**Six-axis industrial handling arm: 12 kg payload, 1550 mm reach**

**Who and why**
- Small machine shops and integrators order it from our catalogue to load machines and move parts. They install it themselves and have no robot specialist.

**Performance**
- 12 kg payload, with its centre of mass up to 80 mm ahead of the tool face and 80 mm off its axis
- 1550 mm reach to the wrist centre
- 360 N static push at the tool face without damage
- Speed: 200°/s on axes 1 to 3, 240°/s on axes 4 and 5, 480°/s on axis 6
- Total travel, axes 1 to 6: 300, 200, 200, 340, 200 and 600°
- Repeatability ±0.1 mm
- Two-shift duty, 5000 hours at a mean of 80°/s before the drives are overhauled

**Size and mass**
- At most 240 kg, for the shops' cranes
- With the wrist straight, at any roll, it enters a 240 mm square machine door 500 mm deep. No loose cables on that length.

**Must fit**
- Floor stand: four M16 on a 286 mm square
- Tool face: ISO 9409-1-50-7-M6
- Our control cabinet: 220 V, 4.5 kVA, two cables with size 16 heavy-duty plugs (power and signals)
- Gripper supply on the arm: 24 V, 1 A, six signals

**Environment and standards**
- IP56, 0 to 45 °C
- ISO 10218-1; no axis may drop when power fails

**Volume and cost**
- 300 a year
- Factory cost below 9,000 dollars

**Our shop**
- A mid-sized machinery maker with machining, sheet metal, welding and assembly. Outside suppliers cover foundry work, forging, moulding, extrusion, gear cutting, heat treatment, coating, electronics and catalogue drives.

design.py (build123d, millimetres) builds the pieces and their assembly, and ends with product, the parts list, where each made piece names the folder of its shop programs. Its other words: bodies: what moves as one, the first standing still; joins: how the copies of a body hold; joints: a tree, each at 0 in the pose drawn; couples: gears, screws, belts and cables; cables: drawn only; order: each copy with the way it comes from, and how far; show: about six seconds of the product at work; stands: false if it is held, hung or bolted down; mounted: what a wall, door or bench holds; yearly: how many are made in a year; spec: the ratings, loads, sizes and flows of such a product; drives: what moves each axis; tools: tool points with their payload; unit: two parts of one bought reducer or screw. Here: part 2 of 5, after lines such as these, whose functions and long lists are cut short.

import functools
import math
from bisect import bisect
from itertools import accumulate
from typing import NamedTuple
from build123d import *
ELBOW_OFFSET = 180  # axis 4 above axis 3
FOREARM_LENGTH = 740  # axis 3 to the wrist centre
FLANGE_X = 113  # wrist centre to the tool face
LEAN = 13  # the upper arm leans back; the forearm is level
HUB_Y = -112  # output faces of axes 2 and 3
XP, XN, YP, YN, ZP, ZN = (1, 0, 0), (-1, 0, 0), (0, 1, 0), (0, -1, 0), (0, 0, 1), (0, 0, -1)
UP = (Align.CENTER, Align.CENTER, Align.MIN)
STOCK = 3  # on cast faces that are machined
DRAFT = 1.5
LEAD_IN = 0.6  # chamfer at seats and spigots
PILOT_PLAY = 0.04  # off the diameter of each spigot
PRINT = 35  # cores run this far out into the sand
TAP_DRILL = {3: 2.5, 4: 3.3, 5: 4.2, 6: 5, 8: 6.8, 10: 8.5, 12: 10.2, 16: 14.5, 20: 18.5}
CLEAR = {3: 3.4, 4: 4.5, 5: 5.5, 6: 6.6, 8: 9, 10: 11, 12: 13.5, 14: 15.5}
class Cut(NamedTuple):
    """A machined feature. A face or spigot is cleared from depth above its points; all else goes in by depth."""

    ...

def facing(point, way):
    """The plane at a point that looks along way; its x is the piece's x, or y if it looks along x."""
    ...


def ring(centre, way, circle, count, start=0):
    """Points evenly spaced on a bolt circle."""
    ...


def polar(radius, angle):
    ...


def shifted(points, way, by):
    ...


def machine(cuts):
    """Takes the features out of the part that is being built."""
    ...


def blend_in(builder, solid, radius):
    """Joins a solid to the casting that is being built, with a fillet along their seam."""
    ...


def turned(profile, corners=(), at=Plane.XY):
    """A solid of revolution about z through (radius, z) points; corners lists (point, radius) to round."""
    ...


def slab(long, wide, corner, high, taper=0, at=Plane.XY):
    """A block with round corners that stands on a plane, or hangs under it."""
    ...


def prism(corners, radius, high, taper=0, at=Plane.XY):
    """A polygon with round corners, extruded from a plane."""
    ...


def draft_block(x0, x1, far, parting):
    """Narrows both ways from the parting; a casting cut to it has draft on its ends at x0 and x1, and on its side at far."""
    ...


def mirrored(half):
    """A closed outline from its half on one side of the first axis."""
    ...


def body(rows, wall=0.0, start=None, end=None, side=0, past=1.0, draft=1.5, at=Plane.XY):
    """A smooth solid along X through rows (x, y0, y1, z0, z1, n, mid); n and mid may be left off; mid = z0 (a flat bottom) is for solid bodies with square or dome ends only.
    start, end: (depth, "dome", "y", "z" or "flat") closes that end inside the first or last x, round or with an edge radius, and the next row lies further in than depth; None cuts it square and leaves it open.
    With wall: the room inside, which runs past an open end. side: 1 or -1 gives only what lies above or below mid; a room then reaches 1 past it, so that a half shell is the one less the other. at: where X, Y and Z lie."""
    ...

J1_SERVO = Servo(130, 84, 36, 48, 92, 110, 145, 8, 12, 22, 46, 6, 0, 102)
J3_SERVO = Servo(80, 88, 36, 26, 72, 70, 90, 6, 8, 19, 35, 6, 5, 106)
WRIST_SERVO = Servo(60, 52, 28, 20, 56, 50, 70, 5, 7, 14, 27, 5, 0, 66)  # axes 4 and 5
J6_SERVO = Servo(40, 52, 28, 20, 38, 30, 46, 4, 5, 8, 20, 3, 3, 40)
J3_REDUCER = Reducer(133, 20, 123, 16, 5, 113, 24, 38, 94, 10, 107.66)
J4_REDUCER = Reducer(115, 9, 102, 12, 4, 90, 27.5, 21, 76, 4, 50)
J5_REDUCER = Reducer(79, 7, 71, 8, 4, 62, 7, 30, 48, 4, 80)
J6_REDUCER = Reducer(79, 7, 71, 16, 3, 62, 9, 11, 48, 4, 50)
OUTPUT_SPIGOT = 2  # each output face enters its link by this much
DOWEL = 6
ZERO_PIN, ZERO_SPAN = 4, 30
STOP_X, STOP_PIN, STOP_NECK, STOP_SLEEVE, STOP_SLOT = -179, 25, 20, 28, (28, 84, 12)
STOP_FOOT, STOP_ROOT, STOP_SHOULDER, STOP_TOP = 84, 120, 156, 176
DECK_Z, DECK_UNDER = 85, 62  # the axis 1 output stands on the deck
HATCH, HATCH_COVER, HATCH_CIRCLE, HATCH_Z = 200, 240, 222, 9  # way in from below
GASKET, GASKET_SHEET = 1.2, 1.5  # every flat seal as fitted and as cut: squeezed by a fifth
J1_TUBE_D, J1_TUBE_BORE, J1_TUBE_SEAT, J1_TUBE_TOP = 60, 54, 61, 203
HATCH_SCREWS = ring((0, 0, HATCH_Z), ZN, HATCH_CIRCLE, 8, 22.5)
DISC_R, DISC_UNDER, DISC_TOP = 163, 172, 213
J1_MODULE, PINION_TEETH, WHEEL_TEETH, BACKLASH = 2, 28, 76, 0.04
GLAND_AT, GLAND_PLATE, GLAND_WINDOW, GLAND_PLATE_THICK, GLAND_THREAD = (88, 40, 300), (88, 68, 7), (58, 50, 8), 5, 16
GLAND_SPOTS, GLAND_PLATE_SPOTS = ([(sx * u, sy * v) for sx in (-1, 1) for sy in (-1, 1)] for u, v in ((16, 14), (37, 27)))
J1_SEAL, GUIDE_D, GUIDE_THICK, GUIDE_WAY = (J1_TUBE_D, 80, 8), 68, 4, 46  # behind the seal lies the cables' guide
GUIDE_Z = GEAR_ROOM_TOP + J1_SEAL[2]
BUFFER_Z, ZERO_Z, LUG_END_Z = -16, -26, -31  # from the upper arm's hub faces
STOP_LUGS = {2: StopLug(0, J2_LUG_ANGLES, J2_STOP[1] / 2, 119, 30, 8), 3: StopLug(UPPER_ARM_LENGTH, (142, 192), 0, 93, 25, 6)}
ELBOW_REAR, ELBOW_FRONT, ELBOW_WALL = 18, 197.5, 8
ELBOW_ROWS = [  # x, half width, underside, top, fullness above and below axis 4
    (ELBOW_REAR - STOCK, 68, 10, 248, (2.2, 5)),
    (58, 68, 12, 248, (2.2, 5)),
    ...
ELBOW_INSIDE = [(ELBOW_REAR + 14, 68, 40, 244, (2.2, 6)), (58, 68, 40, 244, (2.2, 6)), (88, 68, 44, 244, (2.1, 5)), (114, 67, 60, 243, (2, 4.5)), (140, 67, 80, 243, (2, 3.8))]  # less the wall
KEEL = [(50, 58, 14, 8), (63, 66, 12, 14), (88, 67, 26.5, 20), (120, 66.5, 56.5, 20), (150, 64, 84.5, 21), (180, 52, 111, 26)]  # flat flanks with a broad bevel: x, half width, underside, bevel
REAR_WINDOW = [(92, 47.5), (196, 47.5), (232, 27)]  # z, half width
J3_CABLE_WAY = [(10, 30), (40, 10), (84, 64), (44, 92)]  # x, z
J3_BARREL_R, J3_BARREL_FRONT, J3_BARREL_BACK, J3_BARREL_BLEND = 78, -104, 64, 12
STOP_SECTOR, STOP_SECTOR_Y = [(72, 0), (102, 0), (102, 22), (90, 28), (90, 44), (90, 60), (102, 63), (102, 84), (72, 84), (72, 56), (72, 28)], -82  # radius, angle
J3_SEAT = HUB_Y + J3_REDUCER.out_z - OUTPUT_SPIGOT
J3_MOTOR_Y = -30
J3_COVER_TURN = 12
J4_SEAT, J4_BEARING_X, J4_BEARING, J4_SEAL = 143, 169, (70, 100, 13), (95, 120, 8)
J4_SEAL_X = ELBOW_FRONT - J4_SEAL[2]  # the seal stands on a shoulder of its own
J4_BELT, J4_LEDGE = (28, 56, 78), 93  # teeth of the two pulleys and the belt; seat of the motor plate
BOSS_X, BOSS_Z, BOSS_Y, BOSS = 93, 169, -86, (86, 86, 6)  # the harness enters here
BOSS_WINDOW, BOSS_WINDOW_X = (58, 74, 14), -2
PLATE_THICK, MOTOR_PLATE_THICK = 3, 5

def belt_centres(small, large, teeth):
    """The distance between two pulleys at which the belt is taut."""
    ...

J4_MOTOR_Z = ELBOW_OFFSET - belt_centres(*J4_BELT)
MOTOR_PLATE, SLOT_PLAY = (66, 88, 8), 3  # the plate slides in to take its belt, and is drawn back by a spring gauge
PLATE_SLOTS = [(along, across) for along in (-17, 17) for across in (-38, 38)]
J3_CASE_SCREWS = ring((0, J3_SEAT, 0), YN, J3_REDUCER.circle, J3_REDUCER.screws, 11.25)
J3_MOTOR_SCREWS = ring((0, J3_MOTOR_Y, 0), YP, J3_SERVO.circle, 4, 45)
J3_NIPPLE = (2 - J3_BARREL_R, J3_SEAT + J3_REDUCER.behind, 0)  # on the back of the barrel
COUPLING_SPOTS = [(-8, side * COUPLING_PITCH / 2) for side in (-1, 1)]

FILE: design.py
# A plate on a rib, ahead of the motor's plugs, carries that coupling, and in line with axis 4 the gland that grips the wrist's leads
LEAD_PLATE_AT, LEAD_PLATE, LEAD_PLATE_THICK, LEAD_PLATE_PITCH, COUPLING_Z, GRIP_THREAD = (66, 0, 197), (56, 64, 10), 5, 44, 211, 20
LEAD_PLATE_SCREWS = ring(LEAD_PLATE_AT, XN, LEAD_PLATE_PITCH, 2)
J3_ZERO_WAY = tuple(Plane.XZ.from_local_coords(polar(1, 90 + LEAN + sum(STOP_LUGS[3].angles) / 2)))
J4_ZERO_X = 190
J3_COVER_SCREWS = ring((0, J3_BARREL_BACK, 0), YP, 139, 5, J3_COVER_TURN)
J4_CASE_SCREWS = ring((J4_SEAT, 0, ELBOW_OFFSET), XP, J4_REDUCER.circle, J4_REDUCER.screws, 15)
J4_PLATE_SCREWS = [(J4_LEDGE, across, J4_MOTOR_Z + along) for along, across in PLATE_SLOTS]
REAR_COVER_SCREWS = [(ELBOW_REAR, side * y, z) for y, z in ((60, 174), (54, 112)) for side in (-1, 1)]
BOSS_SPOTS = [(u, v) for u in (-36, 36) for v in (-36, 36)]
BOSS_SCREWS = [(BOSS_X + u, BOSS_Y, BOSS_Z + v) for u, v in BOSS_SPOTS]
TOP_PADS, TOP_PAD_Z, TOP_PAD_WIDE, TOP_PAD_LONG, TOP_PAD_PITCH = (54, 125), 253, 32, 96, 68  # for a load on the elbow
ELBOW_CUTS = [
    Cut("barrel front", "face", YN, [(0, J3_BARREL_FRONT, 0)], 216, cored=104),
    Cut("flange recess", "pocket", YN, [(0, J3_BARREL_FRONT, 0)], J3_REDUCER.flange + 1, J3_SEAT - J3_BARREL_FRONT, 104),
    Cut("axis 3 reducer seat", "seat", YN, [(0, J3_SEAT, 0)], J3_REDUCER.body, J3_REDUCER.behind + 2, 104),
    Cut("axis 3 reducer threads", "tap", YN, J3_CASE_SCREWS, J3_REDUCER.screw, 17),
    Cut("harness boss", "face", YN, [(BOSS_X, BOSS_Y, BOSS_Z)], (104, 104, 11)),
    Cut("harness plate threads", "tap", YN, BOSS_SCREWS, 4, 10),
    Cut("motor cover face", "face", YP, [(0, J3_BARREL_BACK, 0)], 162, 8, 112),
    Cut("axis 3 motor face", "face", YP, [(0, J3_MOTOR_Y, 0)], 114, cored=62),
    Cut("axis 3 motor seat", "seat", YP, [(0, J3_MOTOR_Y, 0)], J3_SERVO.pilot, 21, 62),
    Cut("axis 3 motor threads", "tap", YP, J3_MOTOR_SCREWS, 6, 13.5),
    Cut("motor cover threads", "tap", YP, J3_COVER_SCREWS, 5, 12),
    Cut("front face", "face", XP, [(ELBOW_FRONT, 0, ELBOW_OFFSET)], 150, cored=80),
    Cut("seal seat", "seat", XP, [(ELBOW_FRONT, 0, ELBOW_OFFSET)], *J4_SEAL[1:], 104),
    Cut("flange recess", "pocket", XP, [(J4_SEAL_X, 0, ELBOW_OFFSET)], J4_REDUCER.flange + 1, J4_SEAL_X - J4_SEAT, 80),
    Cut("axis 4 reducer seat", "seat", XP, [(J4_SEAT, 0, ELBOW_OFFSET)], J4_REDUCER.body, 29, 80),
    Cut("axis 4 reducer threads", "tap", XP, J4_CASE_SCREWS, 4, 13),
    Cut("rear face", "face", XN, [(ELBOW_REAR, 0, 175)], (164, 188, 11)),
    Cut("motor plate ledges", "face", XN, [(J4_LEDGE, 0, J4_MOTOR_Z + SLOT_PLAY / 2)], (94, 72, 11)),
    Cut("motor plate threads", "tap", XN, J4_PLATE_SCREWS, 4, 11),
    Cut("rear cover threads", "tap", XN, REAR_COVER_SCREWS, 4, 10),
    Cut("lead plate seat", "face", XN, shifted([LEAD_PLATE_AT], ZP, 12), (LEAD_PLATE[0] + 6, 42, 11), STOCK + 1),
    Cut("lead plate threads", "tap", XN, LEAD_PLATE_SCREWS, 4, 12),
    Cut("grease port spot face", "sink", XN, shifted([J3_NIPPLE], XN, 4), 12, 4),
    Cut("grease way", "drill", XN, [J3_NIPPLE], TAP_DRILL[6], 23),
    Cut("axis 3 grease port", "tap", XN, [J3_NIPPLE], 6, 8),
    Cut("load pads", "face", ZP, [(90, 0, TOP_PAD_Z)], (150, 130, 26)),
    Cut("load pad threads", "tap", ZP, [(x, y, TOP_PAD_Z) for x in TOP_PADS for y in (-TOP_PAD_PITCH / 2, TOP_PAD_PITCH / 2)], 6, 11),
    Cut("axis 3 zero hole", "ream", J3_ZERO_WAY, shifted([(0, HUB_Y - ZERO_Z, 0)], J3_ZERO_WAY, J3_BARREL_R + 1), ZERO_PIN, 8),
    Cut("axis 4 zero hole", "ream", ZN, [(J4_ZERO_X, 0, ELBOW_OFFSET - 71)], ZERO_PIN, 7),
]


def elbow_rows(rows):
    return [(x, -half, half, z0, z1, n, ELBOW_OFFSET) for x, half, z0, z1, n in rows]


def keel():
    """The facets under the head, which run out into it at both ends."""
    halves = [(x, [(under, 0), (under + 1.5, half - bevel), (under + 1.5 + 1.4 * bevel, half), (ELBOW_OFFSET - 20, half - 6)]) for x, half, under, bevel in KEEL]
    return Solid.make_loft([Wire.make_polygon([(x, y, z) for z, y in mirrored(half)]) for x, half in halves], ruled=True)


@functools.cache
def elbow_form():
    """The elbow's outside as cast: the lofted head with its keel, the axis 3 barrel, its stop sector, the harness boss and two load pads."""
    near, a, b = Plane.XZ, TOP_PAD_WIDE / 2, TOP_PAD_LONG / 2
    front, back = STOCK - J3_BARREL_FRONT, -J3_BARREL_BACK - STOCK
    with BuildPart() as form:
        add(body(elbow_rows(ELBOW_ROWS), draft=0))
        for x in TOP_PADS:
            blend_in(form, prism(mirrored([(x + a, 0), (x + a - 1.5, b), (x - a + 1.5, b), (x - a, 0)]), 12, 44, at=Plane.XY.offset(TOP_PAD_Z + STOCK - 44)), 5)
        add(draft_block(ELBOW_REAR - STOCK, ELBOW_FRONT + STOCK, TOP_PAD_Z + STOCK, near), mode=Mode.INTERSECT)
        blend_in(form, turned([(0, back - 30), (J3_BARREL_R - 2, back - 30), (J3_BARREL_R - 2, front - 5), (0, front - 5)], at=near), J3_BARREL_BLEND)
        add(turned([(0, back), (J3_BARREL_R + 12, back), (J3_BARREL_R + 40, back - 40), (0, back - 40)], at=near), mode=Mode.SUBTRACT)
        add(turned([(0, back), (J3_BARREL_R - 0.5, back), (J3_BARREL_R + 1, 0), (J3_BARREL_R - 1, front), (0, front)], at=near))
        add(prism([polar(*p) for p in STOP_SECTOR], 2, front + STOP_SECTOR_Y, DRAFT, near.offset(-STOP_SECTOR_Y)))
        blend_in(form, slab(BOSS[0] + 4, BOSS[1] + 4, BOSS[2] + 2, STOCK - BOSS_Y - 30, DRAFT, facing((BOSS_X, -30, BOSS_Z), YN)), 5)
        add(keel())
    return form.part


@functools.cache
def elbow_room():
    """One core: the head's hollow and the motor room of axis 3, with prints at the rear, the front, the boss and both ends of the barrel."""
    axis4 = facing((0, 0, ELBOW_OFFSET), XP)
    with BuildPart() as room:
        add(body(elbow_rows(ELBOW_INSIDE), ELBOW_WALL, past=0, draft=0))
        for side in (-1, 1):  # ledges of the motor plate
            add(slab(40, 54, 4, 50, at=facing((J4_LEDGE - STOCK, side * 52, J4_MOTOR_Z), XP)), mode=Mode.SUBTRACT)
        add(turned([(0, J4_SEAT - 23), (67, J4_SEAT - 23), (67, ELBOW_FRONT), (0, ELBOW_FRONT)], [((67, J4_SEAT - 23), 2)], axis4), mode=Mode.SUBTRACT)  # wall round the reducer of axis 4
        add(slab(LEAD_PLATE[0] + 2, 60, 6, 13, at=facing(Vector(LEAD_PLATE_AT) + (-STOCK, 0, 25), XP)), mode=Mode.SUBTRACT)  # rib for the lead plate
        with Locations(*[facing(p, YN).location for p in J3_COVER_SCREWS]):  # bosses for the motor cover's threads
            Cylinder(8, 20, align=UP, mode=Mode.SUBTRACT)
        add(turned([(0, 20), (84, 20), (84, 110), (0, 110)], at=Plane.XZ), mode=Mode.SUBTRACT)  # wall round the reducer of axis 3
        add(turned([(0, J4_SEAT - 30), (41, J4_SEAT - 30), (41, J4_SEAT + STOCK), (54, J4_SEAT + STOCK), (54, ELBOW_FRONT + PRINT), (0, ELBOW_FRONT + PRINT)], at=axis4))
        add(prism(mirrored(REAR_WINDOW), 9, 36 + PRINT / 2, at=Plane(origin=(ELBOW_REAR + 18, 0, 0), x_dir=ZP, z_dir=XN)))
        add(slab(*BOSS_WINDOW, PRINT + 40, 1.2, facing((BOSS_X + BOSS_WINDOW_X, -44, BOSS_Z), YN)))
        add(prism(J3_CABLE_WAY, 8, 46, at=Plane.XZ.offset(-34)))
        wall = -J3_MOTOR_Y - STOCK
        add(turned([(0, -J3_BARREL_BACK - PRINT), (59, -J3_BARREL_BACK - PRINT), (60, -J3_BARREL_BACK + 20), (67, -J3_BARREL_BACK + 28), (67, wall - 12), (56, wall), (32, wall), (32, 49), (53.5, 49), (53.5, STOCK - J3_BARREL_FRONT), (52.5, PRINT - J3_BARREL_FRONT), (0, PRINT - J3_BARREL_FRONT)], at=Plane.XZ))
    return room.part


def make_elbow_housing():
    with BuildPart() as elbow:
        add(elbow_form())
        add(elbow_room(), mode=Mode.SUBTRACT)
        machine(ELBOW_CUTS)
    return elbow.part


# ---------------------------------------------------------------- covers of the elbow, drawn in the elbow's coordinates
COVER_WALL, COVER_EDGE, REAR_COVER_EAR, J3_COVER_EAR = 4.5, 30, 12, 10  # the cast covers and the wrist's flanges are laid in liquid sealant, which is left undrawn
REAR_COVER_END, J3_COVER_END = -24, 144
REAR_COVER_CUTS = [
    Cut("joint face", "face", XP, [(ELBOW_REAR, 0, 165)], (170, 200, 26)),
    Cut("screw holes", "drill", XP, REAR_COVER_SCREWS, CLEAR[4], 40),
    Cut("screw recesses", "sink", XN, shifted(REAR_COVER_SCREWS, XN, 44), 15, 44 - REAR_COVER_EAR),
]
J3_COVER_CUTS = [
    Cut("joint face", "face", YN, [(0, J3_BARREL_BACK, 0)], 170, cored=110),
    Cut("screw holes", "drill", YN, J3_COVER_SCREWS, CLEAR[5], 30),
    Cut("screw recesses", "sink", YP, shifted(J3_COVER_SCREWS, YP, 80), 15, 80 - J3_COVER_EAR),
]


REAR_COVER_ROWS = elbow_rows([(REAR_COVER_END, 65, 85, 245, (2.2, 4)), (ELBOW_REAR - 8, 66.5, 83.5, 246.5, (2.2, 4)), (ELBOW_REAR + STOCK, 67.2, 82.8, 247.2, (2.2, 4))])


def rear_cover_form():
    return body(REAR_COVER_ROWS, start=(COVER_EDGE, "flat"), draft=0)


def rear_cover_room():
    with BuildPart() as room:
        add(body(REAR_COVER_ROWS, COVER_WALL, start=(COVER_EDGE, "flat"), draft=0))
        with Locations(*[facing(p, XN).location for p in shifted(REAR_COVER_SCREWS, XP, 6)]):
            Cone(10.5, 12.5, 52, align=UP, mode=Mode.SUBTRACT)
    return room.part


def make_rear_cover():
    with BuildPart() as cover:
        add(rear_cover_form())
        add(rear_cover_room(), mode=Mode.SUBTRACT)
        machine(REAR_COVER_CUTS)
    return cover.part


def motor_cover_form(wall=0.0):
    """The cover's outside, or with a wall its inside."""
    rim, r, end = J3_BARREL_BACK - STOCK - bool(wall), J3_BARREL_R - 0.5 - wall, J3_COVER_END - wall
    return turned([(0, rim), (r, rim), (r - 7, end), (0, end)], [((r - 7, end), COVER_EDGE - wall)], facing((0, 0, 0), YP))


def motor_cover_room():
    with BuildPart() as room:
        add(motor_cover_form(COVER_WALL))
        with Locations(*[facing(p, YP).location for p in shifted(J3_COVER_SCREWS, YN, 6)]):
            Cone(10.5, 13, 90, align=UP, mode=Mode.SUBTRACT)
    return room.part


def make_motor_cover():
    with BuildPart() as cover:
        add(motor_cover_form())
        add(motor_cover_room(), mode=Mode.SUBTRACT)
        machine(J3_COVER_CUTS)
    return cover.part


# ---------------------------------------------------------------- forearm tube: x along axis 4, from axis 3
TUBE_ROOT, TUBE_END = ELBOW_FRONT + 1, 488
TUBE_SKIN = [(232, 63.5), (258, 59), (282, 53), (305, 48.5), (330, 45.3), (370, 43), (415, 42.5), (440, 44.5), (462, 49), (TUBE_END + STOCK, 52.5)]
TUBE_BORE = [(38, 290), (34, 370), (32.5, 430)]  # radius, x
ROOT_POCKET, ROOT_FLOOR, END_POCKET, END_FLOOR = (110, 42, 8, 30), 45.5, (76, 38, 6, 20), 40
ADAPTER_D, ADAPTER_FACE, ADAPTER_THICK = 118, 212, 12
ROOT_TURNS, END_TURNS = range(0, 360, 60), range(45, 360, 90)
ROOT_HEAD_X, END_HEAD_X, SEAT_LONG, SEAT_CORNER, SEAT_STOCK = 227, 476, 14, 4.5, 1.5  # the ends of the pockets are milled flat under the heads
ROOT_CIRCLE, END_CIRCLE, FORK_PILOT, FORK_PLAY = 105, 91, 76, 0.12  # the fork's spigot is milled, and so has more play than a turned one
ROOT_SCREWS = [p for turn in (-12, 12) for p in ring((ADAPTER_FACE, 0, 0), XP, ROOT_CIRCLE, 6, 30 + turn)]
END_SCREWS = [p for turn in (-14, 14) for p in ring((TUBE_END, 0, 0), XP, END_CIRCLE, 4, 45 + turn)]
ROOT_DOWEL, END_DOWEL = (ADAPTER_FACE, ROOT_CIRCLE / 2, 0), (TUBE_END, 0, END_CIRCLE / 2)


def head_seat(turn, x, top, floor, wide):
    y, z = polar(1, 90 + turn)
    return Cut("seat of the screws", "pocket", (0, round(y, 9), round(z, 9)), [(x, top * y, top * z)], (SEAT_LONG, wide, SEAT_CORNER), top - floor)


FOREARM_CUTS = [
    Cut("root face", "face", XN, [(TUBE_ROOT, 0, 0)], 140, cored=106),
    Cut("adapter seat", "seat", XN, [(TUBE_ROOT, 0, 0)], ADAPTER_D, ADAPTER_FACE - TUBE_ROOT, 70),
    Cut("root screw holes", "drill", XN, ROOT_SCREWS, CLEAR[5], ROOT_HEAD_X - ADAPTER_FACE + 1),
    Cut("root dowel hole", "ream", XN, [ROOT_DOWEL], DOWEL, 10),
    Cut("end face", "face", XP, [(TUBE_END, 0, 0)], 116, cored=60),
    Cut("fork seat", "seat", XP, [(TUBE_END, 0, 0)], FORK_PILOT, 5, 60),
    Cut("end screw holes", "drill", XP, END_SCREWS, CLEAR[5], TUBE_END - END_HEAD_X + 1),
    Cut("end dowel hole", "ream", XP, [END_DOWEL], DOWEL, 10),
    *[head_seat(turn, ROOT_HEAD_X + SEAT_LONG / 2, 64, ROOT_FLOOR + 0.5, ROOT_POCKET[1]) for turn in ROOT_TURNS],
    *[head_seat(turn, END_HEAD_X - SEAT_LONG / 2, 52, END_FLOOR - 0.6, END_POCKET[1] + 2) for turn in END_TURNS],
    Cut("axis 4 zero hole", "ream", ZN, [(J4_ZERO_X + ZERO_SPAN, 0, -65)], ZERO_PIN, 8),
]


@functools.cache
def forearm_form():
    """The tube's outside as cast, before its screw pockets."""
    with BuildPart() as form:
        with BuildSketch():
            with BuildLine():
                Spline(*TUBE_SKIN, tangents=((1, -0.03), (1, 0.06)))
                Polyline(TUBE_SKIN[-1], (TUBE_END + STOCK, 0), (TUBE_ROOT - STOCK, 0), (TUBE_ROOT - STOCK, 64), TUBE_SKIN[0])
            make_face()
        revolve(axis=Axis.X)
        add(draft_block(TUBE_ROOT - STOCK, TUBE_END + STOCK, 200, Plane.XY), mode=Mode.INTERSECT)
    return form.part


@functools.cache
def forearm_pockets():
    """Six screw pockets at the root and four at the end, with flat floors that run out into the neck."""
    root_x, end_x = ROOT_HEAD_X + SEAT_STOCK, END_HEAD_X - SEAT_STOCK
    root = slab(*ROOT_POCKET, -8, facing((root_x + ROOT_POCKET[0] / 2, 0, ROOT_FLOOR), ZP)) & Solid.make_box(130, 80, 60, Plane(origin=(root_x, -40, 30)))
    end = slab(*END_POCKET, -8, facing((end_x - 35, 0, END_FLOOR), (0.05, 0, 1))) & Solid.make_box(90, 80, 60, Plane(origin=(end_x - 90, -40, 30)))
    return [root.rotate(Axis.X, turn) for turn in ROOT_TURNS] + [end.rotate(Axis.X, turn) for turn in END_TURNS]


@functools.cache
def forearm_room():
    seat = ADAPTER_FACE - STOCK
    return turned([(0, TUBE_ROOT - PRINT), (55, TUBE_ROOT - PRINT), (55, seat), (TUBE_BORE[0][0], seat), *TUBE_BORE, (TUBE_BORE[-1][0], TUBE_END + PRINT), (0, TUBE_END + PRINT)], at=facing((0, 0, 0), XP))


def make_forearm():
    with BuildPart() as tube:
        add(forearm_form())
        add([forearm_room(), *forearm_pockets()], mode=Mode.SUBTRACT)
        machine(FOREARM_CUTS)
    return tube.part


# ---------------------------------------------------------------- wrist fork and its covers: origin at the wrist centre
FORK_ROOT, FORK_SIDE, FORK_GAP, FORK_HALF = TUBE_END - FOREARM_LENGTH, 70, 45, 57
COVER_REAR, COVER_FRONT, COVER_HIGH, COVER_RAMP = -212, 48, 18, 20
FORK_NECK = [(FORK_ROOT - 4 - STOCK, 52, 52, 2), (FORK_ROOT + 8, 54, 53, 2.05), (-222, 60, 54.5, 2.3), (-198, 66, 55.5, 2.8), (-170, 68, 56, 3.4), (-140, 68, 56, 3.6)]  # x, half width, half height, fullness
FORK_THROAT = [(80, 70), (-88, 70), (-77, 44), (-63, 12), (-59, 0)]  # x, z: clears the wrist body through its range
FORK_RELIEF, FORK_RELIEF_X = 0.5, -50  # behind the faced part of the cheeks the throat is cast wider than their gap, clear of the wrist body's flanks
FORK_ROOM, FORK_ROOM_X, FORK_WINDOW, FORK_BORE, PIVOT_CORE = (90, 98, 14), -133, (82, 64, 6), 60, 55
FORK_SPIGOT, FORK_BULKHEAD = 4, 8  # the neck is closed by a wall, for the gland that grips the wrist's leads
FORK_GLAND = (FORK_ROOT - FORK_SPIGOT, 0, 0)
J5_SEAT = -54  # of the reducer and of the motor plate
J5_BELT, BELT_WAY, BELT_WAY_DEEP = (30, 36, 115), (100, 50, 9), 6  # the cheek is relieved beside the belt
J5_MOTOR_X = -belt_centres(*J5_BELT)
# The far cheek holds a lip seal and behind it a 6810 bearing, whose outer ring slides in and is set in retaining compound
J5_SEAL, J5_SEAL_Y, J5_BEARING, J5_BEARING_Y, BOND_GAP = (50, 62, 7), 46, (50, 65, 7), 55, 0.05
WRIST_COUPLINGS, J5_ZERO_Y = [(-74, FORK_SIDE, side * 28) for side in (1, -1)], 52  # those of axes 6 and 5, on the far cheek
WRIST_COUPLING_SCREWS = [tuple(facing(at, YP).from_local_coords(p)) for at in WRIST_COUPLINGS for p in COUPLING_SPOTS]
COVER_SPOTS = [(x, side * z) for x, z in ((-174, 32), (-118, 50), (-50, 50), (24, 39)) for side in (-1, 1)]
J5_CASE_SCREWS = ring((0, J5_SEAT, 0), YN, J5_REDUCER.circle, J5_REDUCER.screws, 22.5)
J5_PLATE_SCREWS = [(J5_MOTOR_X + along, J5_SEAT, across) for along, across in PLATE_SLOTS]
FORK_CUTS = [
    Cut("root spigot end", "face", XN, [FORK_GLAND], 116),
    Cut("root spigot", "spigot", XN, [(FORK_ROOT, 0, 0)], (FORK_PILOT - FORK_PLAY, 118), FORK_SPIGOT),
    Cut("gland thread", "tap", XN, [FORK_GLAND], GRIP_THREAD, FORK_BULKHEAD + 4),
    Cut("tube threads", "tap", XN, shifted(END_SCREWS, XN, FOREARM_LENGTH), 5, 15),
    Cut("dowel hole", "ream", XN, shifted([END_DOWEL], XN, FOREARM_LENGTH), DOWEL, 10),
    *[Cut("cover face", "face", way, [(-82, way[1] * FORK_SIDE, 0)], (300, 150, 26), 3 * STOCK) for way in (YN, YP)],
    *[Cut("cover threads", "tap", way, [(x, way[1] * FORK_SIDE, z) for x, z in COVER_SPOTS], 4, 10) for way in (YN, YP)],
    Cut("flange recess", "pocket", YN, [(0, -FORK_SIDE, 0)], J5_REDUCER.flange + 1, FORK_SIDE + J5_SEAT, 54),
    Cut("reducer seat", "seat", YN, [(0, J5_SEAT, 0)], J5_REDUCER.body - 0.5, 14, 54),
    Cut("reducer threads", "tap", YN, J5_CASE_SCREWS, 4, 16),
    Cut("motor plate recess", "pocket", YN, [(J5_MOTOR_X, -FORK_SIDE, 0)], (78, 90, 9), FORK_SIDE + J5_SEAT),
    Cut("way for the belt", "pocket", YN, [(J5_MOTOR_X / 2, -FORK_SIDE, 0)], BELT_WAY, BELT_WAY_DEEP),
    Cut("motor plate threads", "tap", YN, J5_PLATE_SCREWS, 4, 10),
    Cut("bearing seat", "seat", YP, [(0, FORK_SIDE, 0)], J5_BEARING[1] + BOND_GAP, FORK_SIDE - J5_BEARING_Y + 0.5, 54),
    Cut("seal seat", "seat", YP, [(0, J5_BEARING_Y - 0.5, 0)], J5_SEAL[1] - 0.5, 14, 54),
    Cut("seats of seal and reducer in line", "bore", YP, [(0, J5_BEARING_Y - 0.5, 0)], J5_REDUCER.body, J5_BEARING_Y - J5_SEAT + 1),
    Cut("coupling threads", "tap", YP, WRIST_COUPLING_SCREWS, 3, 9),
    Cut("axis 5 zero hole", "ream", ZN, [(0, J5_ZERO_Y, -FORK_HALF - 2)], ZERO_PIN, 8),
    Cut("inner faces of the cheeks", "face", XP, [(-54, 0, 0)], (2 * FORK_GAP, 150, 11), 110),
]


def cover_outline(grow=0.0, short=0.0):
    """The outline that the cheeks and their covers share: a blunt front and a round tail."""
    with BuildSketch(mode=Mode.PRIVATE) as plan:
        with BuildLine():
            Polyline(*mirrored([(COVER_FRONT + grow, 0), (COVER_FRONT - 1.5 + grow, FORK_HALF + grow), (COVER_REAR + 3 + short - grow, FORK_HALF + grow), (COVER_REAR + short - grow, 0)]), close=True)
        make_face()
        fillet([v for v in plan.vertices() if v.X > 0 and abs(v.Y) > 1], 28 + grow)
        fillet([v for v in plan.vertices() if v.X < -150 and abs(v.Y) > 1], 46 + grow)
        fillet([v for v in plan.vertices() if abs(v.Y) < 1e-6], 150)
    return plan.sketch


@functools.cache
def fork_form():
    """The fork's outside as cast: a neck that flows into two cheeks."""
    wide, gap = FORK_SIDE + STOCK, FORK_GAP - STOCK
    end_on = facing((-300, 0, 0), XP)
    with BuildPart() as form:
        extrude(Plane.XZ * cover_outline(1), wide + 2, both=True)
        add(prism(mirrored([(wide + 1.6, 0), (wide, 62), (-wide, 62), (-wide - 1.6, 0)]), 0, 400, at=end_on), mode=Mode.INTERSECT)
        blend_in(form, body([(x, -y, y, -z, z, n, 0) for x, y, z, n in FORK_NECK]) & draft_block(FORK_NECK[0][0], 0, 200, Plane.XY), 4)
        relief = [(FORK_RELIEF_X, 0), (FORK_RELIEF_X + 1.8, 70), *FORK_THROAT[1:]]
        for outline, half in ((FORK_THROAT, gap - 1.8), (relief, FORK_GAP + FORK_RELIEF)):
            root = prism(mirrored(outline), 0, 120, at=Plane.XZ.offset(-60))
            add(root & prism(mirrored([(half, 0), (half + 1.8, 70), (-half - 1.8, 70), (-half, 0)]), 0, 400, at=end_on), mode=Mode.SUBTRACT)
    return form.part


@functools.cache
def fork_rooms():
    """Two cores: the motor room with the neck's hollow and both windows, and the pivot's bore."""
    floor = FORK_GLAND[0] + FORK_BULKHEAD
    with BuildPart() as room:
        add(slab(*FORK_ROOM, 82, at=facing((FORK_ROOM_X, 41, 0), YN)))
        add(slab(*FORK_WINDOW, 2 * (FORK_SIDE + PRINT), at=facing((J5_MOTOR_X - 5, FORK_SIDE + PRINT, 0), YN)))
        add(turned([(0, floor), (FORK_BORE / 2, floor), (FORK_BORE / 2, FORK_ROOT + 16), (44, -205), (46, -160), (0, -160)], [((FORK_BORE / 2, floor), 5)], facing((0, 0, 0), XP)))
    pivot = turned([(0, -FORK_SIDE - PRINT), (PIVOT_CORE / 2, -FORK_SIDE - PRINT), (PIVOT_CORE / 2, FORK_SIDE + PRINT), (0, FORK_SIDE + PRINT)], at=Plane.XZ)
    return room.part, pivot


def make_wrist_fork():
    with BuildPart() as fork:
        add(fork_form())
        add(fork_rooms(), mode=Mode.SUBTRACT)
        machine(FORK_CUTS)
    return fork.part


COVER_HEAD_Z = 8  # both cheeks take the same cover
SIDE_COVER_CUTS = [
    Cut("joint face", "face", ZN, [(-82, 0, 0)], (300, 150, 26)),
    Cut("screw holes", "drill", ZN, [(x, y, 0) for x, y in COVER_SPOTS], CLEAR[4], COVER_HIGH + 1),
    Cut("screw recesses", "sink", ZP, [(x, y, COVER_HIGH) for x, y in COVER_SPOTS], 8, COVER_HIGH - COVER_HEAD_Z),
]


def side_cover_form(grow=0, high=COVER_HIGH, radius=10, rim=-STOCK):
    """A flat dome with a rounded edge, which runs out in a ramp at the tail."""
    wall = [(z, grow - 0.7 * z / (high - radius)) for z in (rim, 0, (high - radius) / 2)]
    steps = [*wall, *[(high - radius + radius * math.sin(t) / math.sin(math.radians(84)), grow - 0.7 - 1.2 * radius * (1 - math.cos(t))) for t in map(math.radians, (0, 22, 44, 66, 84))]]
    return Solid.make_loft([Pos(0, 0, z) * cover_outline(g, COVER_RAMP * max(z, 0) / COVER_HIGH).face().outer_wire() for z, g in steps])


def side_cover_room():
    with BuildPart() as room:
        add(side_cover_form(-7, COVER_HIGH - 4, 5, -STOCK - 1))
        with Locations(*[(x, y, -STOCK - 2) for x, y in COVER_SPOTS]):
            Cone(7, 8.5, COVER_HIGH + STOCK + 1, align=UP, mode=Mode.SUBTRACT)
    return room.part

def make_side_cover():
    with BuildPart() as cover:
        add(side_cover_form())
        add(side_cover_room(), mode=Mode.SUBTRACT)
        machine(SIDE_COVER_CUTS)
    return cover.part


# ---------------------------------------------------------------- wrist body: origin at the wrist centre
WRIST_HALF, WRIST_R, WRIST_SIDE, WRIST_FRONT, WRIST_FACE = 40, 52, 44, 70, 76
J5_OUT_Y = J5_SEAT - J5_REDUCER.thick + J5_REDUCER.out_z
J5_OUT_CIRCLE, TRUNNION_CIRCLE, TRUNNION_BORE, TRUNNION_Y = 26, 43, 36, 41
NOSE_PILOT, NOSE_BACK, J6_SEAT = 64, 67, 88
PLUG_WAY, PLUG_WAY_Y, J6_ZERO_X = (14, 18, 4), 24, 72  # the motor's plugs slide in along a channel
J5_OUT_SCREWS = ring((0, J5_OUT_Y + 4, 0), YP, J5_OUT_CIRCLE, 6, 30)
J5_DOWEL = (-19, J5_OUT_Y, 0)  # takes the peak torque
TRUNNION_SCREWS = ring((0, TRUNNION_Y, 0), YP, TRUNNION_CIRCLE, 4, 45)
J6_CASE_SCREWS = ring((WRIST_FACE, 0, 0), XP, J6_REDUCER.circle, J6_REDUCER.screws, 11.25)
WRIST_CUTS = [
    *[Cut("side boss", "face", way, [(0, way[1] * WRIST_SIDE, 0)], 90) for way in (YN, YP)],
    Cut("reducer recess", "pocket", YN, [(0, -WRIST_SIDE, 0)], J5_REDUCER.body + 2, WRIST_SIDE + J5_OUT_Y - OUTPUT_SPIGOT + 0.5),
    Cut("output seat", "seat", YN, [(0, J5_OUT_Y - OUTPUT_SPIGOT + 0.5, 0)], J5_REDUCER.out_d, OUTPUT_SPIGOT - 0.5),
    Cut("output screw holes", "drill", YN, shifted(J5_OUT_SCREWS, YN, 4), CLEAR[4], 10),
    Cut("output dowel hole", "ream", YN, [J5_DOWEL], DOWEL, 10),
    Cut("trunnion seat", "seat", YP, [(0, WRIST_SIDE, 0)], J5_BEARING[0], WRIST_SIDE - TRUNNION_Y, 28),
    Cut("cable way", "pocket", YP, [(0, TRUNNION_Y, 0)], TRUNNION_BORE, 22, 28),
    Cut("trunnion threads", "tap", YP, TRUNNION_SCREWS, 3, 12),
    Cut("output screw recesses", "sink", YP, shifted(J5_OUT_SCREWS, YP, 8), 8, 8),
    Cut("front face", "face", XP, [(WRIST_FACE, 0, 0)], 100, cored=44),
    Cut("nose seat", "seat", XP, [(WRIST_FACE, 0, 0)], NOSE_PILOT, WRIST_FACE - NOSE_BACK + 1, 44),
    Cut("nose threads", "tap", XP, J6_CASE_SCREWS, 3, 13),
    Cut("axis 5 zero hole", "ream", ZN, [(0, J5_ZERO_Y - ZERO_SPAN, -WRIST_R - 1)], ZERO_PIN, 8),
    Cut("axis 6 zero hole", "ream", ZN, [(J6_ZERO_X, 0, -WRIST_SIDE - 1)], ZERO_PIN, 6),
]


@functools.cache
def wrist_form():
    """The wrist body's outside as cast: a round back, a square front with bevelled edges, and three bosses."""
    with BuildSketch(Plane.XZ) as side:
        Circle(WRIST_R)
        Rectangle(WRIST_FRONT, 2 * WRIST_R, align=(Align.MIN, Align.CENTER))
    with BuildPart() as form:
        extrude(side.sketch, WRIST_HALF, both=True, taper=DRAFT)
        chamfer([e for e in form.edges() if abs(abs(e.center().Y) - WRIST_HALF) < 0.01 and e.center().X < WRIST_FRONT - 5], 9)
        add(turned([(0, -WRIST_SIDE - STOCK), (38, -WRIST_SIDE - STOCK), (39.5, 0), (38, WRIST_SIDE + STOCK), (0, WRIST_SIDE + STOCK)], at=Plane.XZ))
        add(turned([(0, 51), (43, 51), (44, 53), (44, WRIST_FACE + STOCK), (0, WRIST_FACE + STOCK)], at=facing((0, 0, 0), XP)) & draft_block(0, WRIST_FACE + STOCK, 200, Plane.XZ))
    return form.part


@functools.cache
def wrist_room():
    with BuildPart() as room:
        add(slab(49, 48, 12, WRIST_FACE + PRINT + 38, at=facing((-38, 1.5, 0), XP)))
        add(slab(*PLUG_WAY, WRIST_FACE + PRINT + 33, at=facing((-33, PLUG_WAY_Y, 0), XP)))
        add(turned([(0, 0), (15, 0), (14, WRIST_SIDE + PRINT), (0, WRIST_SIDE + PRINT)], at=facing((0, 0, 0), YP)))
    return room.part


def make_wrist_body():
    with BuildPart() as wrist:
        add(wrist_form())
        add(wrist_room(), mode=Mode.SUBTRACT)
        machine(WRIST_CUTS)
    return wrist.part


# ---------------------------------------------------------------- turned pieces and gears
J1_PRESS = 0.08  # on the diameter of the cable tube
KEY_PLAY = 0.02  # in a keyed bore
WHEEL_Z, WHEEL_WIDE, WHEEL_BORE, J1_INPUT_D, J1_INPUT_COLLAR, WHEEL_CIRCLE, WHEEL_SPIGOT = 170, 18, 66, 90, 96, 78, 3
PINION_Z, PINION_WIDE, PINION_HUB, PINION_LONG = 168, 22, 42, 36
SET_SCREW_Z = 29
J4_OUT_CIRCLE, ADAPTER_HEAD_X, ADAPTER_PLAY, ADAPTER_WELL, ADAPTER_HOLLOW = 57, 188, 0.12, 68, 80
J4_TUBE_D, J4_TUBE_BORE, J4_TUBE_END, J4_TUBE_FLANGE, J4_TUBE_THICK = 26, 18, 84, 48, 4
J4_TUBE_CIRCLE = 39  # the fit centres the acetal tube; two screws, run in lightly with threadlocker, keep it in the adapter warm or cold
TOOL_D, TOOL_PILOT, TOOL_CIRCLE, TOOL_RECESS, J6_OUT_CIRCLE, TOOL_HEAD_X = 68, 63, 50, 31.5, 23, 103  # ISO 9409-1-50-7-M6
J4_OUT_X, J6_OUT_X = J4_SEAT + J4_REDUCER.out_z, J6_SEAT + J6_REDUCER.out_z
TRUNNION_GRIP, STOP_GRIP, GUIDE_GRIP = 0.015, 0.06, 0.1  # on the diameters, the last for both acetal pieces; the bearing has a k5 seat, and is pressed up to its collar on the bench
TRUNNION_END = J5_BEARING_Y + J5_BEARING[2] + 3
MOUTH = 3  # radius of the edges that cables bend over

J1_TUBE_PROFILE = [(J1_TUBE_BORE / 2, DECK_UNDER - 5), (32, DECK_UNDER - 5), (32, DECK_UNDER), ((J1_TUBE_SEAT + J1_PRESS) / 2, DECK_UNDER), ((J1_TUBE_SEAT + J1_PRESS) / 2, DECK_Z - 4),
                   (J1_TUBE_D / 2, DECK_Z - 2), (J1_TUBE_D / 2, J1_TUBE_TOP - 3), (J1_TUBE_D / 2 - 1, J1_TUBE_TOP), (J1_TUBE_BORE / 2 + 1, J1_TUBE_TOP), (J1_TUBE_BORE / 2, J1_TUBE_TOP - 1)]
J4_TUBE_PROFILE = [(J4_TUBE_BORE / 2, J4_TUBE_END), (J4_TUBE_D / 2 - 0.6, J4_TUBE_END), (J4_TUBE_D / 2 - 0.25, J4_TUBE_END + 1), (J4_TUBE_D / 2 - 0.25, J4_OUT_X + 1), ((J4_TUBE_D + GUIDE_GRIP) / 2, J4_OUT_X + 2),
                   ((J4_TUBE_D + GUIDE_GRIP) / 2, ADAPTER_HEAD_X), (J4_TUBE_FLANGE / 2, ADAPTER_HEAD_X), (J4_TUBE_FLANGE / 2, ADAPTER_HEAD_X + J4_TUBE_THICK), (J4_TUBE_BORE / 2, ADAPTER_HEAD_X + J4_TUBE_THICK)]
J4_TUBE_SCREWS = ring((0, 0, ADAPTER_HEAD_X), ZP, J4_TUBE_CIRCLE, 2, 15)
J4_TUBE_CUTS = [Cut("screw holes", "drill", ZP, shifted(J4_TUBE_SCREWS, ZP, J4_TUBE_THICK), CLEAR[3], J4_TUBE_THICK)]
GUIDE_BORE, GUIDE_NECK, GUIDE_ENDS = 38, J1_TUBE_BORE - 2, (GUIDE_Z - 14, DISC_TOP + 2)
GUIDE_PROFILE = [(GUIDE_BORE / 2, GUIDE_ENDS[0]), (GUIDE_NECK / 2 - 1.5, GUIDE_ENDS[0]), (GUIDE_NECK / 2, GUIDE_ENDS[0] + 3), (GUIDE_NECK / 2, GUIDE_Z), ((GUIDE_D + GUIDE_GRIP) / 2, GUIDE_Z),
                 ((GUIDE_D + GUIDE_GRIP) / 2, GUIDE_Z + GUIDE_THICK), (GUIDE_WAY / 2 - 0.3, GUIDE_Z + GUIDE_THICK), (GUIDE_WAY / 2 - 0.3, GUIDE_ENDS[1]), (GUIDE_BORE / 2, GUIDE_ENDS[1])]
STOP_PIN_PROFILE = [(STOP_PIN / 2 - 0.6, STOP_FOOT), ((STOP_PIN + STOP_GRIP) / 2, STOP_FOOT + 2), ((STOP_PIN + STOP_GRIP) / 2, STOP_SHOULDER), (STOP_NECK / 2, STOP_SHOULDER), (STOP_NECK / 2, STOP_TOP - 1), (STOP_NECK / 2 - 1, STOP_TOP)]
STOP_PIN_CUTS = [Cut("thread for the puller", "tap", ZP, [(0, 0, STOP_TOP)], 8, 10)]


def make_j1_cable_tube():
    return turned(J1_TUBE_PROFILE, [(J1_TUBE_PROFILE[0], MOUTH)])


def make_j4_cable_tube():
    """Keeps the leads off the reducer's fast input and its pulley; they slide on acetal, with a round mouth at each end."""
    with BuildPart() as tube:
        add(turned(J4_TUBE_PROFILE, [(J4_TUBE_PROFILE[k], MOUTH) for k in (0, -1)]))
        machine(J4_TUBE_CUTS)
    return tube.part


def make_cable_guide():
    """Turns with the turret in the mouth of the standing tube, so that the harness bends over nothing that moves against it."""
    return turned(GUIDE_PROFILE, [(GUIDE_PROFILE[k], MOUTH) for k in (0, -1)])


def make_stop_pin():
    with BuildPart() as pin:
        add(turned([(0, STOP_FOOT), *STOP_PIN_PROFILE, (0, STOP_TOP)]))
        machine(STOP_PIN_CUTS)
    return pin.part


def gear_face(teeth):
    """Involute teeth of 20 degrees, one of them on +x."""
    pitch, alpha = J1_MODULE * teeth / 2, math.radians(20)
    base, root, tip = pitch * math.cos(alpha), pitch - 1.25 * J1_MODULE, pitch + J1_MODULE

    def half(r):
        a = math.acos(min(base / r, 1))
        return math.degrees((math.pi * J1_MODULE / 2 - BACKLASH) / (2 * pitch) + math.tan(alpha) - alpha - math.tan(a) + a)

    low = max(base, root + 0.5)
    flank, step = [low, (low + tip) / 2, tip], 360 / teeth
    foot = half(low) + math.degrees(0.4 / root)
    with BuildSketch(mode=Mode.PRIVATE) as face:
        with BuildLine():
            for turn in (k * step for k in range(teeth)):
                Line(polar(root, turn - foot), polar(low, turn - half(low)))
                ThreePointArc(*[polar(r, turn - half(r)) for r in flank])
                Line(polar(tip, turn - half(tip)), polar(tip, turn + half(tip)))
                ThreePointArc(*[polar(r, turn + half(r)) for r in flank[::-1]])
                Polyline(polar(low, turn + half(low)), polar(root, turn + foot), polar(root, turn + step - foot))
        make_face()
    return face.sketch


def keyway_top(servo):
    return servo.shaft / 2 + round(0.47 * servo.key, 1)


def keyed_bore(servo, long):
    """The bore that takes a motor's shaft and its DIN 6885 key, from z = 0 up."""
    with BuildPart(mode=Mode.PRIVATE) as bore:
        with BuildSketch():
            Circle((servo.shaft + KEY_PLAY) / 2)
            Rectangle(keyway_top(servo), servo.key + KEY_PLAY, align=(Align.MIN, Align.CENTER))
        extrude(amount=long)
    return bore.part


WHEEL_SCREWS = ring((0, 0, WHEEL_WIDE), ZP, WHEEL_CIRCLE, 6)
WHEEL_CUTS = [Cut("screw holes", "drill", ZP, WHEEL_SCREWS, CLEAR[5], WHEEL_WIDE)]
PINION_CUTS = [Cut("set screw thread", "tap", XP, [(PINION_HUB / 2, 0, SET_SCREW_Z)], 5, 10)]


def make_centre_gear():
    with BuildPart() as gear:
        extrude(gear_face(WHEEL_TEETH), WHEEL_WIDE)
        Hole(WHEEL_BORE / 2)
        machine([Cut("spigot seat", "seat", ZN, [(0, 0, 0)], J1_INPUT_D, WHEEL_SPIGOT), *WHEEL_CUTS])
    return gear.part


def make_pinion():
    with BuildPart() as pinion:
        extrude(gear_face(PINION_TEETH), PINION_WIDE)
        Cylinder(PINION_HUB / 2, PINION_LONG, align=UP)
        chamfer(pinion.faces().sort_by(Axis.Z)[-1].edges(), 1)
        add(keyed_bore(J1_SERVO, PINION_LONG), mode=Mode.SUBTRACT)
        machine(PINION_CUTS)
    return pinion.part


# Both rings of the axis 4 bearing slide on (H7, h5) and are pinched endwise: the outer between base and cap, the inner between spacer and adapter
PINCH, JOURNAL_PLAY, INNER_SHOULDER, J4_RACE = 0.02, 0.01, 80, 85
CLAMP_GAP = 0.5  # cap and adapter stand this far off the base and the reducer's output, so that their screws bear on the rings
J4_FLANGE_X, J4_HEAD_X, CAP_X, CAP_LIP, CAP_CIRCLE = J4_SEAT + J4_REDUCER.thick, 162, J4_BEARING_X - 2, 3, 108
PINCH_X, CAP_END = J4_BEARING_X + J4_BEARING[2] - PINCH, J4_BEARING_X + J4_BEARING[2] + CAP_LIP
BASE_SHOULDER_X, ADAPTER_END = CAP_X - CLAMP_GAP, J4_OUT_X + CLAMP_GAP
BEARING_BASE_OUTSIDE = [(J4_BEARING[1] / 2 - LEAD_IN, J4_BEARING_X), ((J4_BEARING[1] - PILOT_PLAY) / 2, J4_BEARING_X - LEAD_IN), ((J4_BEARING[1] - PILOT_PLAY) / 2, BASE_SHOULDER_X), (J4_REDUCER.flange / 2, BASE_SHOULDER_X), (J4_REDUCER.flange / 2, J4_FLANGE_X)]
BEARING_BASE_INSIDE = [(J4_REDUCER.body / 2 + LEAD_IN, J4_FLANGE_X), (J4_REDUCER.body / 2, J4_FLANGE_X + LEAD_IN), (J4_REDUCER.body / 2, J4_BEARING_X)]
BEARING_BASE_CUTS = [
    Cut("screw recesses", "sink", ZP, [(y, z - ELBOW_OFFSET, J4_BEARING_X) for _, y, z in J4_CASE_SCREWS], 7.5, J4_BEARING_X - J4_HEAD_X),
    Cut("screw holes", "drill", ZP, [(y, z - ELBOW_OFFSET, J4_HEAD_X) for _, y, z in J4_CASE_SCREWS], CLEAR[4], J4_HEAD_X - J4_FLANGE_X),
    Cut("cap threads", "tap", ZP, ring((0, 0, BASE_SHOULDER_X), ZP, CAP_CIRCLE, 12), 3, 8),
]
BEARING_CAP_OUTSIDE = [(J4_REDUCER.flange / 2, CAP_X), (J4_REDUCER.flange / 2, CAP_END)]
BEARING_CAP_INSIDE = [(J4_BEARING[1] / 2 + LEAD_IN, CAP_X), (J4_BEARING[1] / 2, CAP_X + LEAD_IN), (J4_BEARING[1] / 2, PINCH_X), (J4_REDUCER.body / 2, PINCH_X), (J4_REDUCER.body / 2, CAP_END)]
CAP_SCREWS = shifted(BEARING_BASE_CUTS[-1].at, ZP, CAP_END - BASE_SHOULDER_X)
BEARING_CAP_CUTS = [Cut("screw holes", "drill", ZP, CAP_SCREWS, CLEAR[3], CAP_END - CAP_X)]
SPACER_X = J4_OUT_X - OUTPUT_SPIGOT
SPACER_OUTSIDE = [(INNER_SHOULDER / 2, SPACER_X), (INNER_SHOULDER / 2, J4_BEARING_X)]
SPACER_INSIDE = [(J4_REDUCER.out_d / 2 + LEAD_IN, SPACER_X), (J4_REDUCER.out_d / 2, SPACER_X + LEAD_IN), (J4_REDUCER.out_d / 2, J4_OUT_X), (J4_BEARING[0] / 2 + 0.2, J4_OUT_X), (J4_BEARING[0] / 2 + 0.2, J4_BEARING_X)]


def make_bearing_base():
    """Sits on the pilot of the axis 4 reducer's case, under that case's screws."""
    with BuildPart() as base:
        add(turned([*BEARING_BASE_OUTSIDE, *BEARING_BASE_INSIDE]))
        machine(BEARING_BASE_CUTS)
    return base.part


def make_bearing_cap():
    with BuildPart() as cap:
        add(turned([*BEARING_CAP_OUTSIDE, *BEARING_CAP_INSIDE[::-1]]))
        machine(BEARING_CAP_CUTS)
    return cap.part


def make_bearing_spacer():
    """Is faced to the height measured on each reducer, so that the two bearings of axis 4 don't strain against each other."""
    return turned([*SPACER_OUTSIDE, *SPACER_INSIDE[::-1]])


ADAPTER_NECK, JOURNAL_R = ADAPTER_FACE - ADAPTER_THICK, (J4_BEARING[0] - JOURNAL_PLAY) / 2
ADAPTER_OUTSIDE = [(JOURNAL_R - LEAD_IN, ADAPTER_END), (JOURNAL_R, ADAPTER_END + LEAD_IN), (JOURNAL_R, PINCH_X), (INNER_SHOULDER / 2, PINCH_X), (INNER_SHOULDER / 2, CAP_END + 2), (J4_SEAL[0] / 2 - 1.5, CAP_END + 2), (J4_SEAL[0] / 2, CAP_END + 6),
                   (J4_SEAL[0] / 2, ADAPTER_NECK), ((ADAPTER_D - ADAPTER_PLAY) / 2, ADAPTER_NECK), ((ADAPTER_D - ADAPTER_PLAY) / 2, ADAPTER_FACE - LEAD_IN), (ADAPTER_D / 2 - LEAD_IN, ADAPTER_FACE)]
ADAPTER_REAR = [(19, ADAPTER_END), (19, J4_OUT_X + 2), (J4_TUBE_D / 2, J4_OUT_X + 2)]  # clears the reducer's input
ADAPTER_FRONT = [(ADAPTER_HOLLOW / 2 + 1, ADAPTER_FACE), (ADAPTER_HOLLOW / 2, ADAPTER_FACE - 1), (ADAPTER_HOLLOW / 2, ADAPTER_NECK), (ADAPTER_WELL / 2, ADAPTER_NECK - 6), (ADAPTER_WELL / 2, ADAPTER_HEAD_X),
                 (J4_TUBE_D / 2 + LEAD_IN, ADAPTER_HEAD_X), (J4_TUBE_D / 2, ADAPTER_HEAD_X - LEAD_IN)]
ADAPTER_SCREWS = ring((0, 0, ADAPTER_HEAD_X), ZP, J4_OUT_CIRCLE, 12)
ADAPTER_CUTS = [
    Cut("screw holes", "drill", ZP, ADAPTER_SCREWS, CLEAR[4], ADAPTER_HEAD_X - ADAPTER_END),
    Cut("cable tube threads", "tap", ZP, J4_TUBE_SCREWS, 3, 8),
    Cut("forearm threads", "tap", ZP, [(y, z, x) for x, y, z in ROOT_SCREWS], 5, ADAPTER_THICK + 2),
    Cut("dowel hole", "ream", ZP, [(*ROOT_DOWEL[1:], ADAPTER_FACE)], DOWEL, 8),
]


def make_forearm_adapter():
    with BuildPart() as adapter:
        add(turned([*ADAPTER_OUTSIDE, *ADAPTER_FRONT, *ADAPTER_REAR[::-1]]))
        machine(ADAPTER_CUTS)
    return adapter.part


TRUNNION_OUTSIDE = [(J5_BEARING[0] / 2 - LEAD_IN, TRUNNION_Y), (J5_BEARING[0] / 2 - PILOT_PLAY / 2, TRUNNION_Y + LEAD_IN), (J5_BEARING[0] / 2 - PILOT_PLAY / 2, J5_BEARING_Y - 1), ((J5_BEARING[0] + TRUNNION_GRIP) / 2, J5_BEARING_Y),
                    ((J5_BEARING[0] + TRUNNION_GRIP) / 2, TRUNNION_END - 3), (27, TRUNNION_END - 3), (27, TRUNNION_END)]
TRUNNION_MOUTH = 1.2
TRUNNION_CUTS = [Cut("screw holes", "drill", ZP, ring((0, 0, TRUNNION_END), ZP, TRUNNION_CIRCLE, 4, 45), CLEAR[3], TRUNNION_END - TRUNNION_Y)]


def make_trunnion():
    with BuildPart() as trunnion:
        add(turned([*TRUNNION_OUTSIDE, (TRUNNION_BORE / 2, TRUNNION_END), (TRUNNION_BORE / 2, TRUNNION_Y)], [((TRUNNION_BORE / 2, TRUNNION_END), TRUNNION_MOUTH)]))
        machine(TRUNNION_CUTS)
    return trunnion.part


NOSE_FLOOR = J6_SEAT - J6_REDUCER.behind - 0.5
NOSE_OUTSIDE = [(NOSE_PILOT / 2 - LEAD_IN, NOSE_BACK), ((NOSE_PILOT - PILOT_PLAY) / 2, NOSE_BACK + LEAD_IN), ((NOSE_PILOT - PILOT_PLAY) / 2, WRIST_FACE), (J6_REDUCER.flange / 2, WRIST_FACE), (J6_REDUCER.flange / 2, J6_SEAT)]
NOSE_INSIDE = [(J6_REDUCER.body / 2 + LEAD_IN, J6_SEAT), (J6_REDUCER.body / 2, J6_SEAT - LEAD_IN), (J6_REDUCER.body / 2, NOSE_FLOOR), (J6_SERVO.pilot / 2, NOSE_FLOOR), (J6_SERVO.pilot / 2, NOSE_BACK)]
NOSE_CUTS = [
    Cut("reducer screw holes", "drill", ZP, ring((0, 0, J6_SEAT), ZP, J6_REDUCER.circle, J6_REDUCER.screws, 11.25), CLEAR[3], J6_SEAT - WRIST_FACE),
    Cut("motor threads", "tap", ZP, ring((0, 0, NOSE_FLOOR), ZP, J6_SERVO.circle, 4, 45), 4, NOSE_FLOOR - NOSE_BACK + 2),
]


def make_wrist_nose():
    with BuildPart() as nose:
        add(turned([*NOSE_OUTSIDE, *NOSE_INSIDE]))
        machine(NOSE_CUTS)
    return nose.part


TOOL_BACK = J6_OUT_X - 1.5
TOOL_OUTSIDE = [(28, TOOL_BACK), (28, TOOL_BACK + 1), (TOOL_D / 2, TOOL_BACK + 1), (TOOL_D / 2, FLANGE_X - 8), (TOOL_PILOT / 2, FLANGE_X - 8), (TOOL_PILOT / 2, FLANGE_X - LEAD_IN), (TOOL_PILOT / 2 - LEAD_IN, FLANGE_X)]
TOOL_FRONT_BORE = [(TOOL_RECESS / 2 + LEAD_IN, FLANGE_X), (TOOL_RECESS / 2, FLANGE_X - LEAD_IN), (TOOL_RECESS / 2, FLANGE_X - 6), (5.5, FLANGE_X - 6)]
TOOL_BACK_BORE = [(J6_REDUCER.out_d / 2 + 0.4, TOOL_BACK), (J6_REDUCER.out_d / 2, TOOL_BACK + 0.4), (J6_REDUCER.out_d / 2, J6_OUT_X), (5.5, J6_OUT_X)]
TOOL_SCREWS = ring((0, 0, TOOL_HEAD_X), ZP, J6_OUT_CIRCLE, 6, 30)
TOOL_HOLES = ring((0, 0, FLANGE_X), ZP, TOOL_CIRCLE, 8, 90)
TOOL_CUTS = [
    Cut("screw recesses", "sink", ZP, shifted(TOOL_SCREWS, ZP, FLANGE_X - 6 - TOOL_HEAD_X), 7.5, FLANGE_X - 6 - TOOL_HEAD_X),
    Cut("screw holes", "drill", ZP, TOOL_SCREWS, CLEAR[4], TOOL_HEAD_X - J6_OUT_X),
    Cut("tool threads", "tap", ZP, TOOL_HOLES[1:], 6, 9),
    Cut("tool dowel hole", "ream", ZP, TOOL_HOLES[:1], DOWEL, 7),
    Cut("axis 6 zero hole", "ream", YN, [(0, -TOOL_D / 2, J6_ZERO_X + ZERO_SPAN)], ZERO_PIN, 4),
]


def make_tool_flange():
    with BuildPart() as flange:
        add(turned([*TOOL_OUTSIDE, *TOOL_FRONT_BORE, *TOOL_BACK_BORE[::-1]]))
        machine(TOOL_CUTS)
    return flange.part


# ---------------------------------------------------------------- sheet pieces
MOTOR_PLATE_CUTS = [Cut("motor threads", "tap", ZP, ring((0, 0, MOTOR_PLATE_THICK), ZP, WRIST_SERVO.circle, 4, 45), 5, MOTOR_PLATE_THICK + 2)]


def make_motor_plate():
    with BuildPart() as plate:
        with BuildSketch():
            RectangleRounded(*MOTOR_PLATE)
            Circle(WRIST_SERVO.pilot / 2 + 0.15, mode=Mode.SUBTRACT)
            with Locations(*PLATE_SLOTS):
                SlotCenterToCenter(2 * SLOT_PLAY, 5, mode=Mode.SUBTRACT)
        extrude(amount=MOTOR_PLATE_THICK)
        machine(MOTOR_PLATE_CUTS)
    return plate.part


HATCH_THICK = 2
HATCH_SPOTS = [p[:2] for p in HATCH_SCREWS]


def make_hatch_cover():
    with BuildPart() as cover:
        with BuildSketch():
            Circle(HATCH_COVER / 2)
            with Locations(*HATCH_SPOTS):
                Circle(CLEAR[5] / 2, mode=Mode.SUBTRACT)
        extrude(amount=HATCH_THICK)
    return cover.part


def make_hatch_gasket():
    with BuildPart() as gasket:
        with BuildSketch():
            Circle(HATCH_COVER / 2)
            Circle(HATCH / 2, mode=Mode.SUBTRACT)
            with Locations(*HATCH_SPOTS):
                Circle(CLEAR[5] / 2, mode=Mode.SUBTRACT)
        extrude(amount=GASKET_SHEET)
    return gasket.part


GLAND_PLATE_CUTS = [Cut("gland threads", "tap", ZP, [(*p, GLAND_PLATE_THICK) for p in GLAND_SPOTS], GLAND_THREAD, GLAND_PLATE_THICK + 3)]


def make_gland_plate():
    with BuildPart() as plate:
        with BuildSketch():
            RectangleRounded(*GLAND_PLATE)
            with Locations(*GLAND_PLATE_SPOTS):
                Circle(CLEAR[5] / 2, mode=Mode.SUBTRACT)
        extrude(amount=GLAND_PLATE_THICK)
        machine(GLAND_PLATE_CUTS)
    return plate.part


def make_gland_gasket():
    with BuildPart() as gasket:
        with BuildSketch():
            RectangleRounded(*GLAND_PLATE)
            RectangleRounded(*GLAND_WINDOW, mode=Mode.SUBTRACT)
            with Locations(*GLAND_PLATE_SPOTS):
                Circle(CLEAR[5] / 2, mode=Mode.SUBTRACT)
        extrude(amount=GASKET_SHEET)
    return gasket.part


GRIP_SPOT, COUPLING_SPOT = ((0, LEAD_PLATE_AT[2] - z, LEAD_PLATE_THICK) for z in (ELBOW_OFFSET, COUPLING_Z))
COUPLING_SCREWS = [tuple(Vector(COUPLING_SPOT) + p) for p in COUPLING_SPOTS]
LEAD_PLATE_CUTS = [Cut("gland thread", "tap", ZP, [GRIP_SPOT], GRIP_THREAD, LEAD_PLATE_THICK + 3), Cut("coupling threads", "tap", ZP, COUPLING_SCREWS, 3, LEAD_PLATE_THICK + 2)]


def make_lead_plate():
    with BuildPart() as plate:
        with BuildSketch():
            RectangleRounded(*LEAD_PLATE)
            with GridLocations(LEAD_PLATE_PITCH, 0, 2, 1):
                Circle(CLEAR[4] / 2, mode=Mode.SUBTRACT)
        extrude(amount=LEAD_PLATE_THICK)
        machine(LEAD_PLATE_CUTS)
    return plate.part


# The connector plate's x is the base's y, its y is up and its z looks into the box
INLETS, INLET_CUT_OUT, INLET_PITCH = [(-88, 0), (0, 0)], (35, 82, 3), (32, 103)  # two size 16 heavy-duty housings, upright, with 31 between their levers
INLET_SPOTS = [(x + sx * INLET_PITCH[0] / 2, y + sy * INLET_PITCH[1] / 2) for x, y in INLETS for sx in (-1, 1) for sy in (-1, 1)]
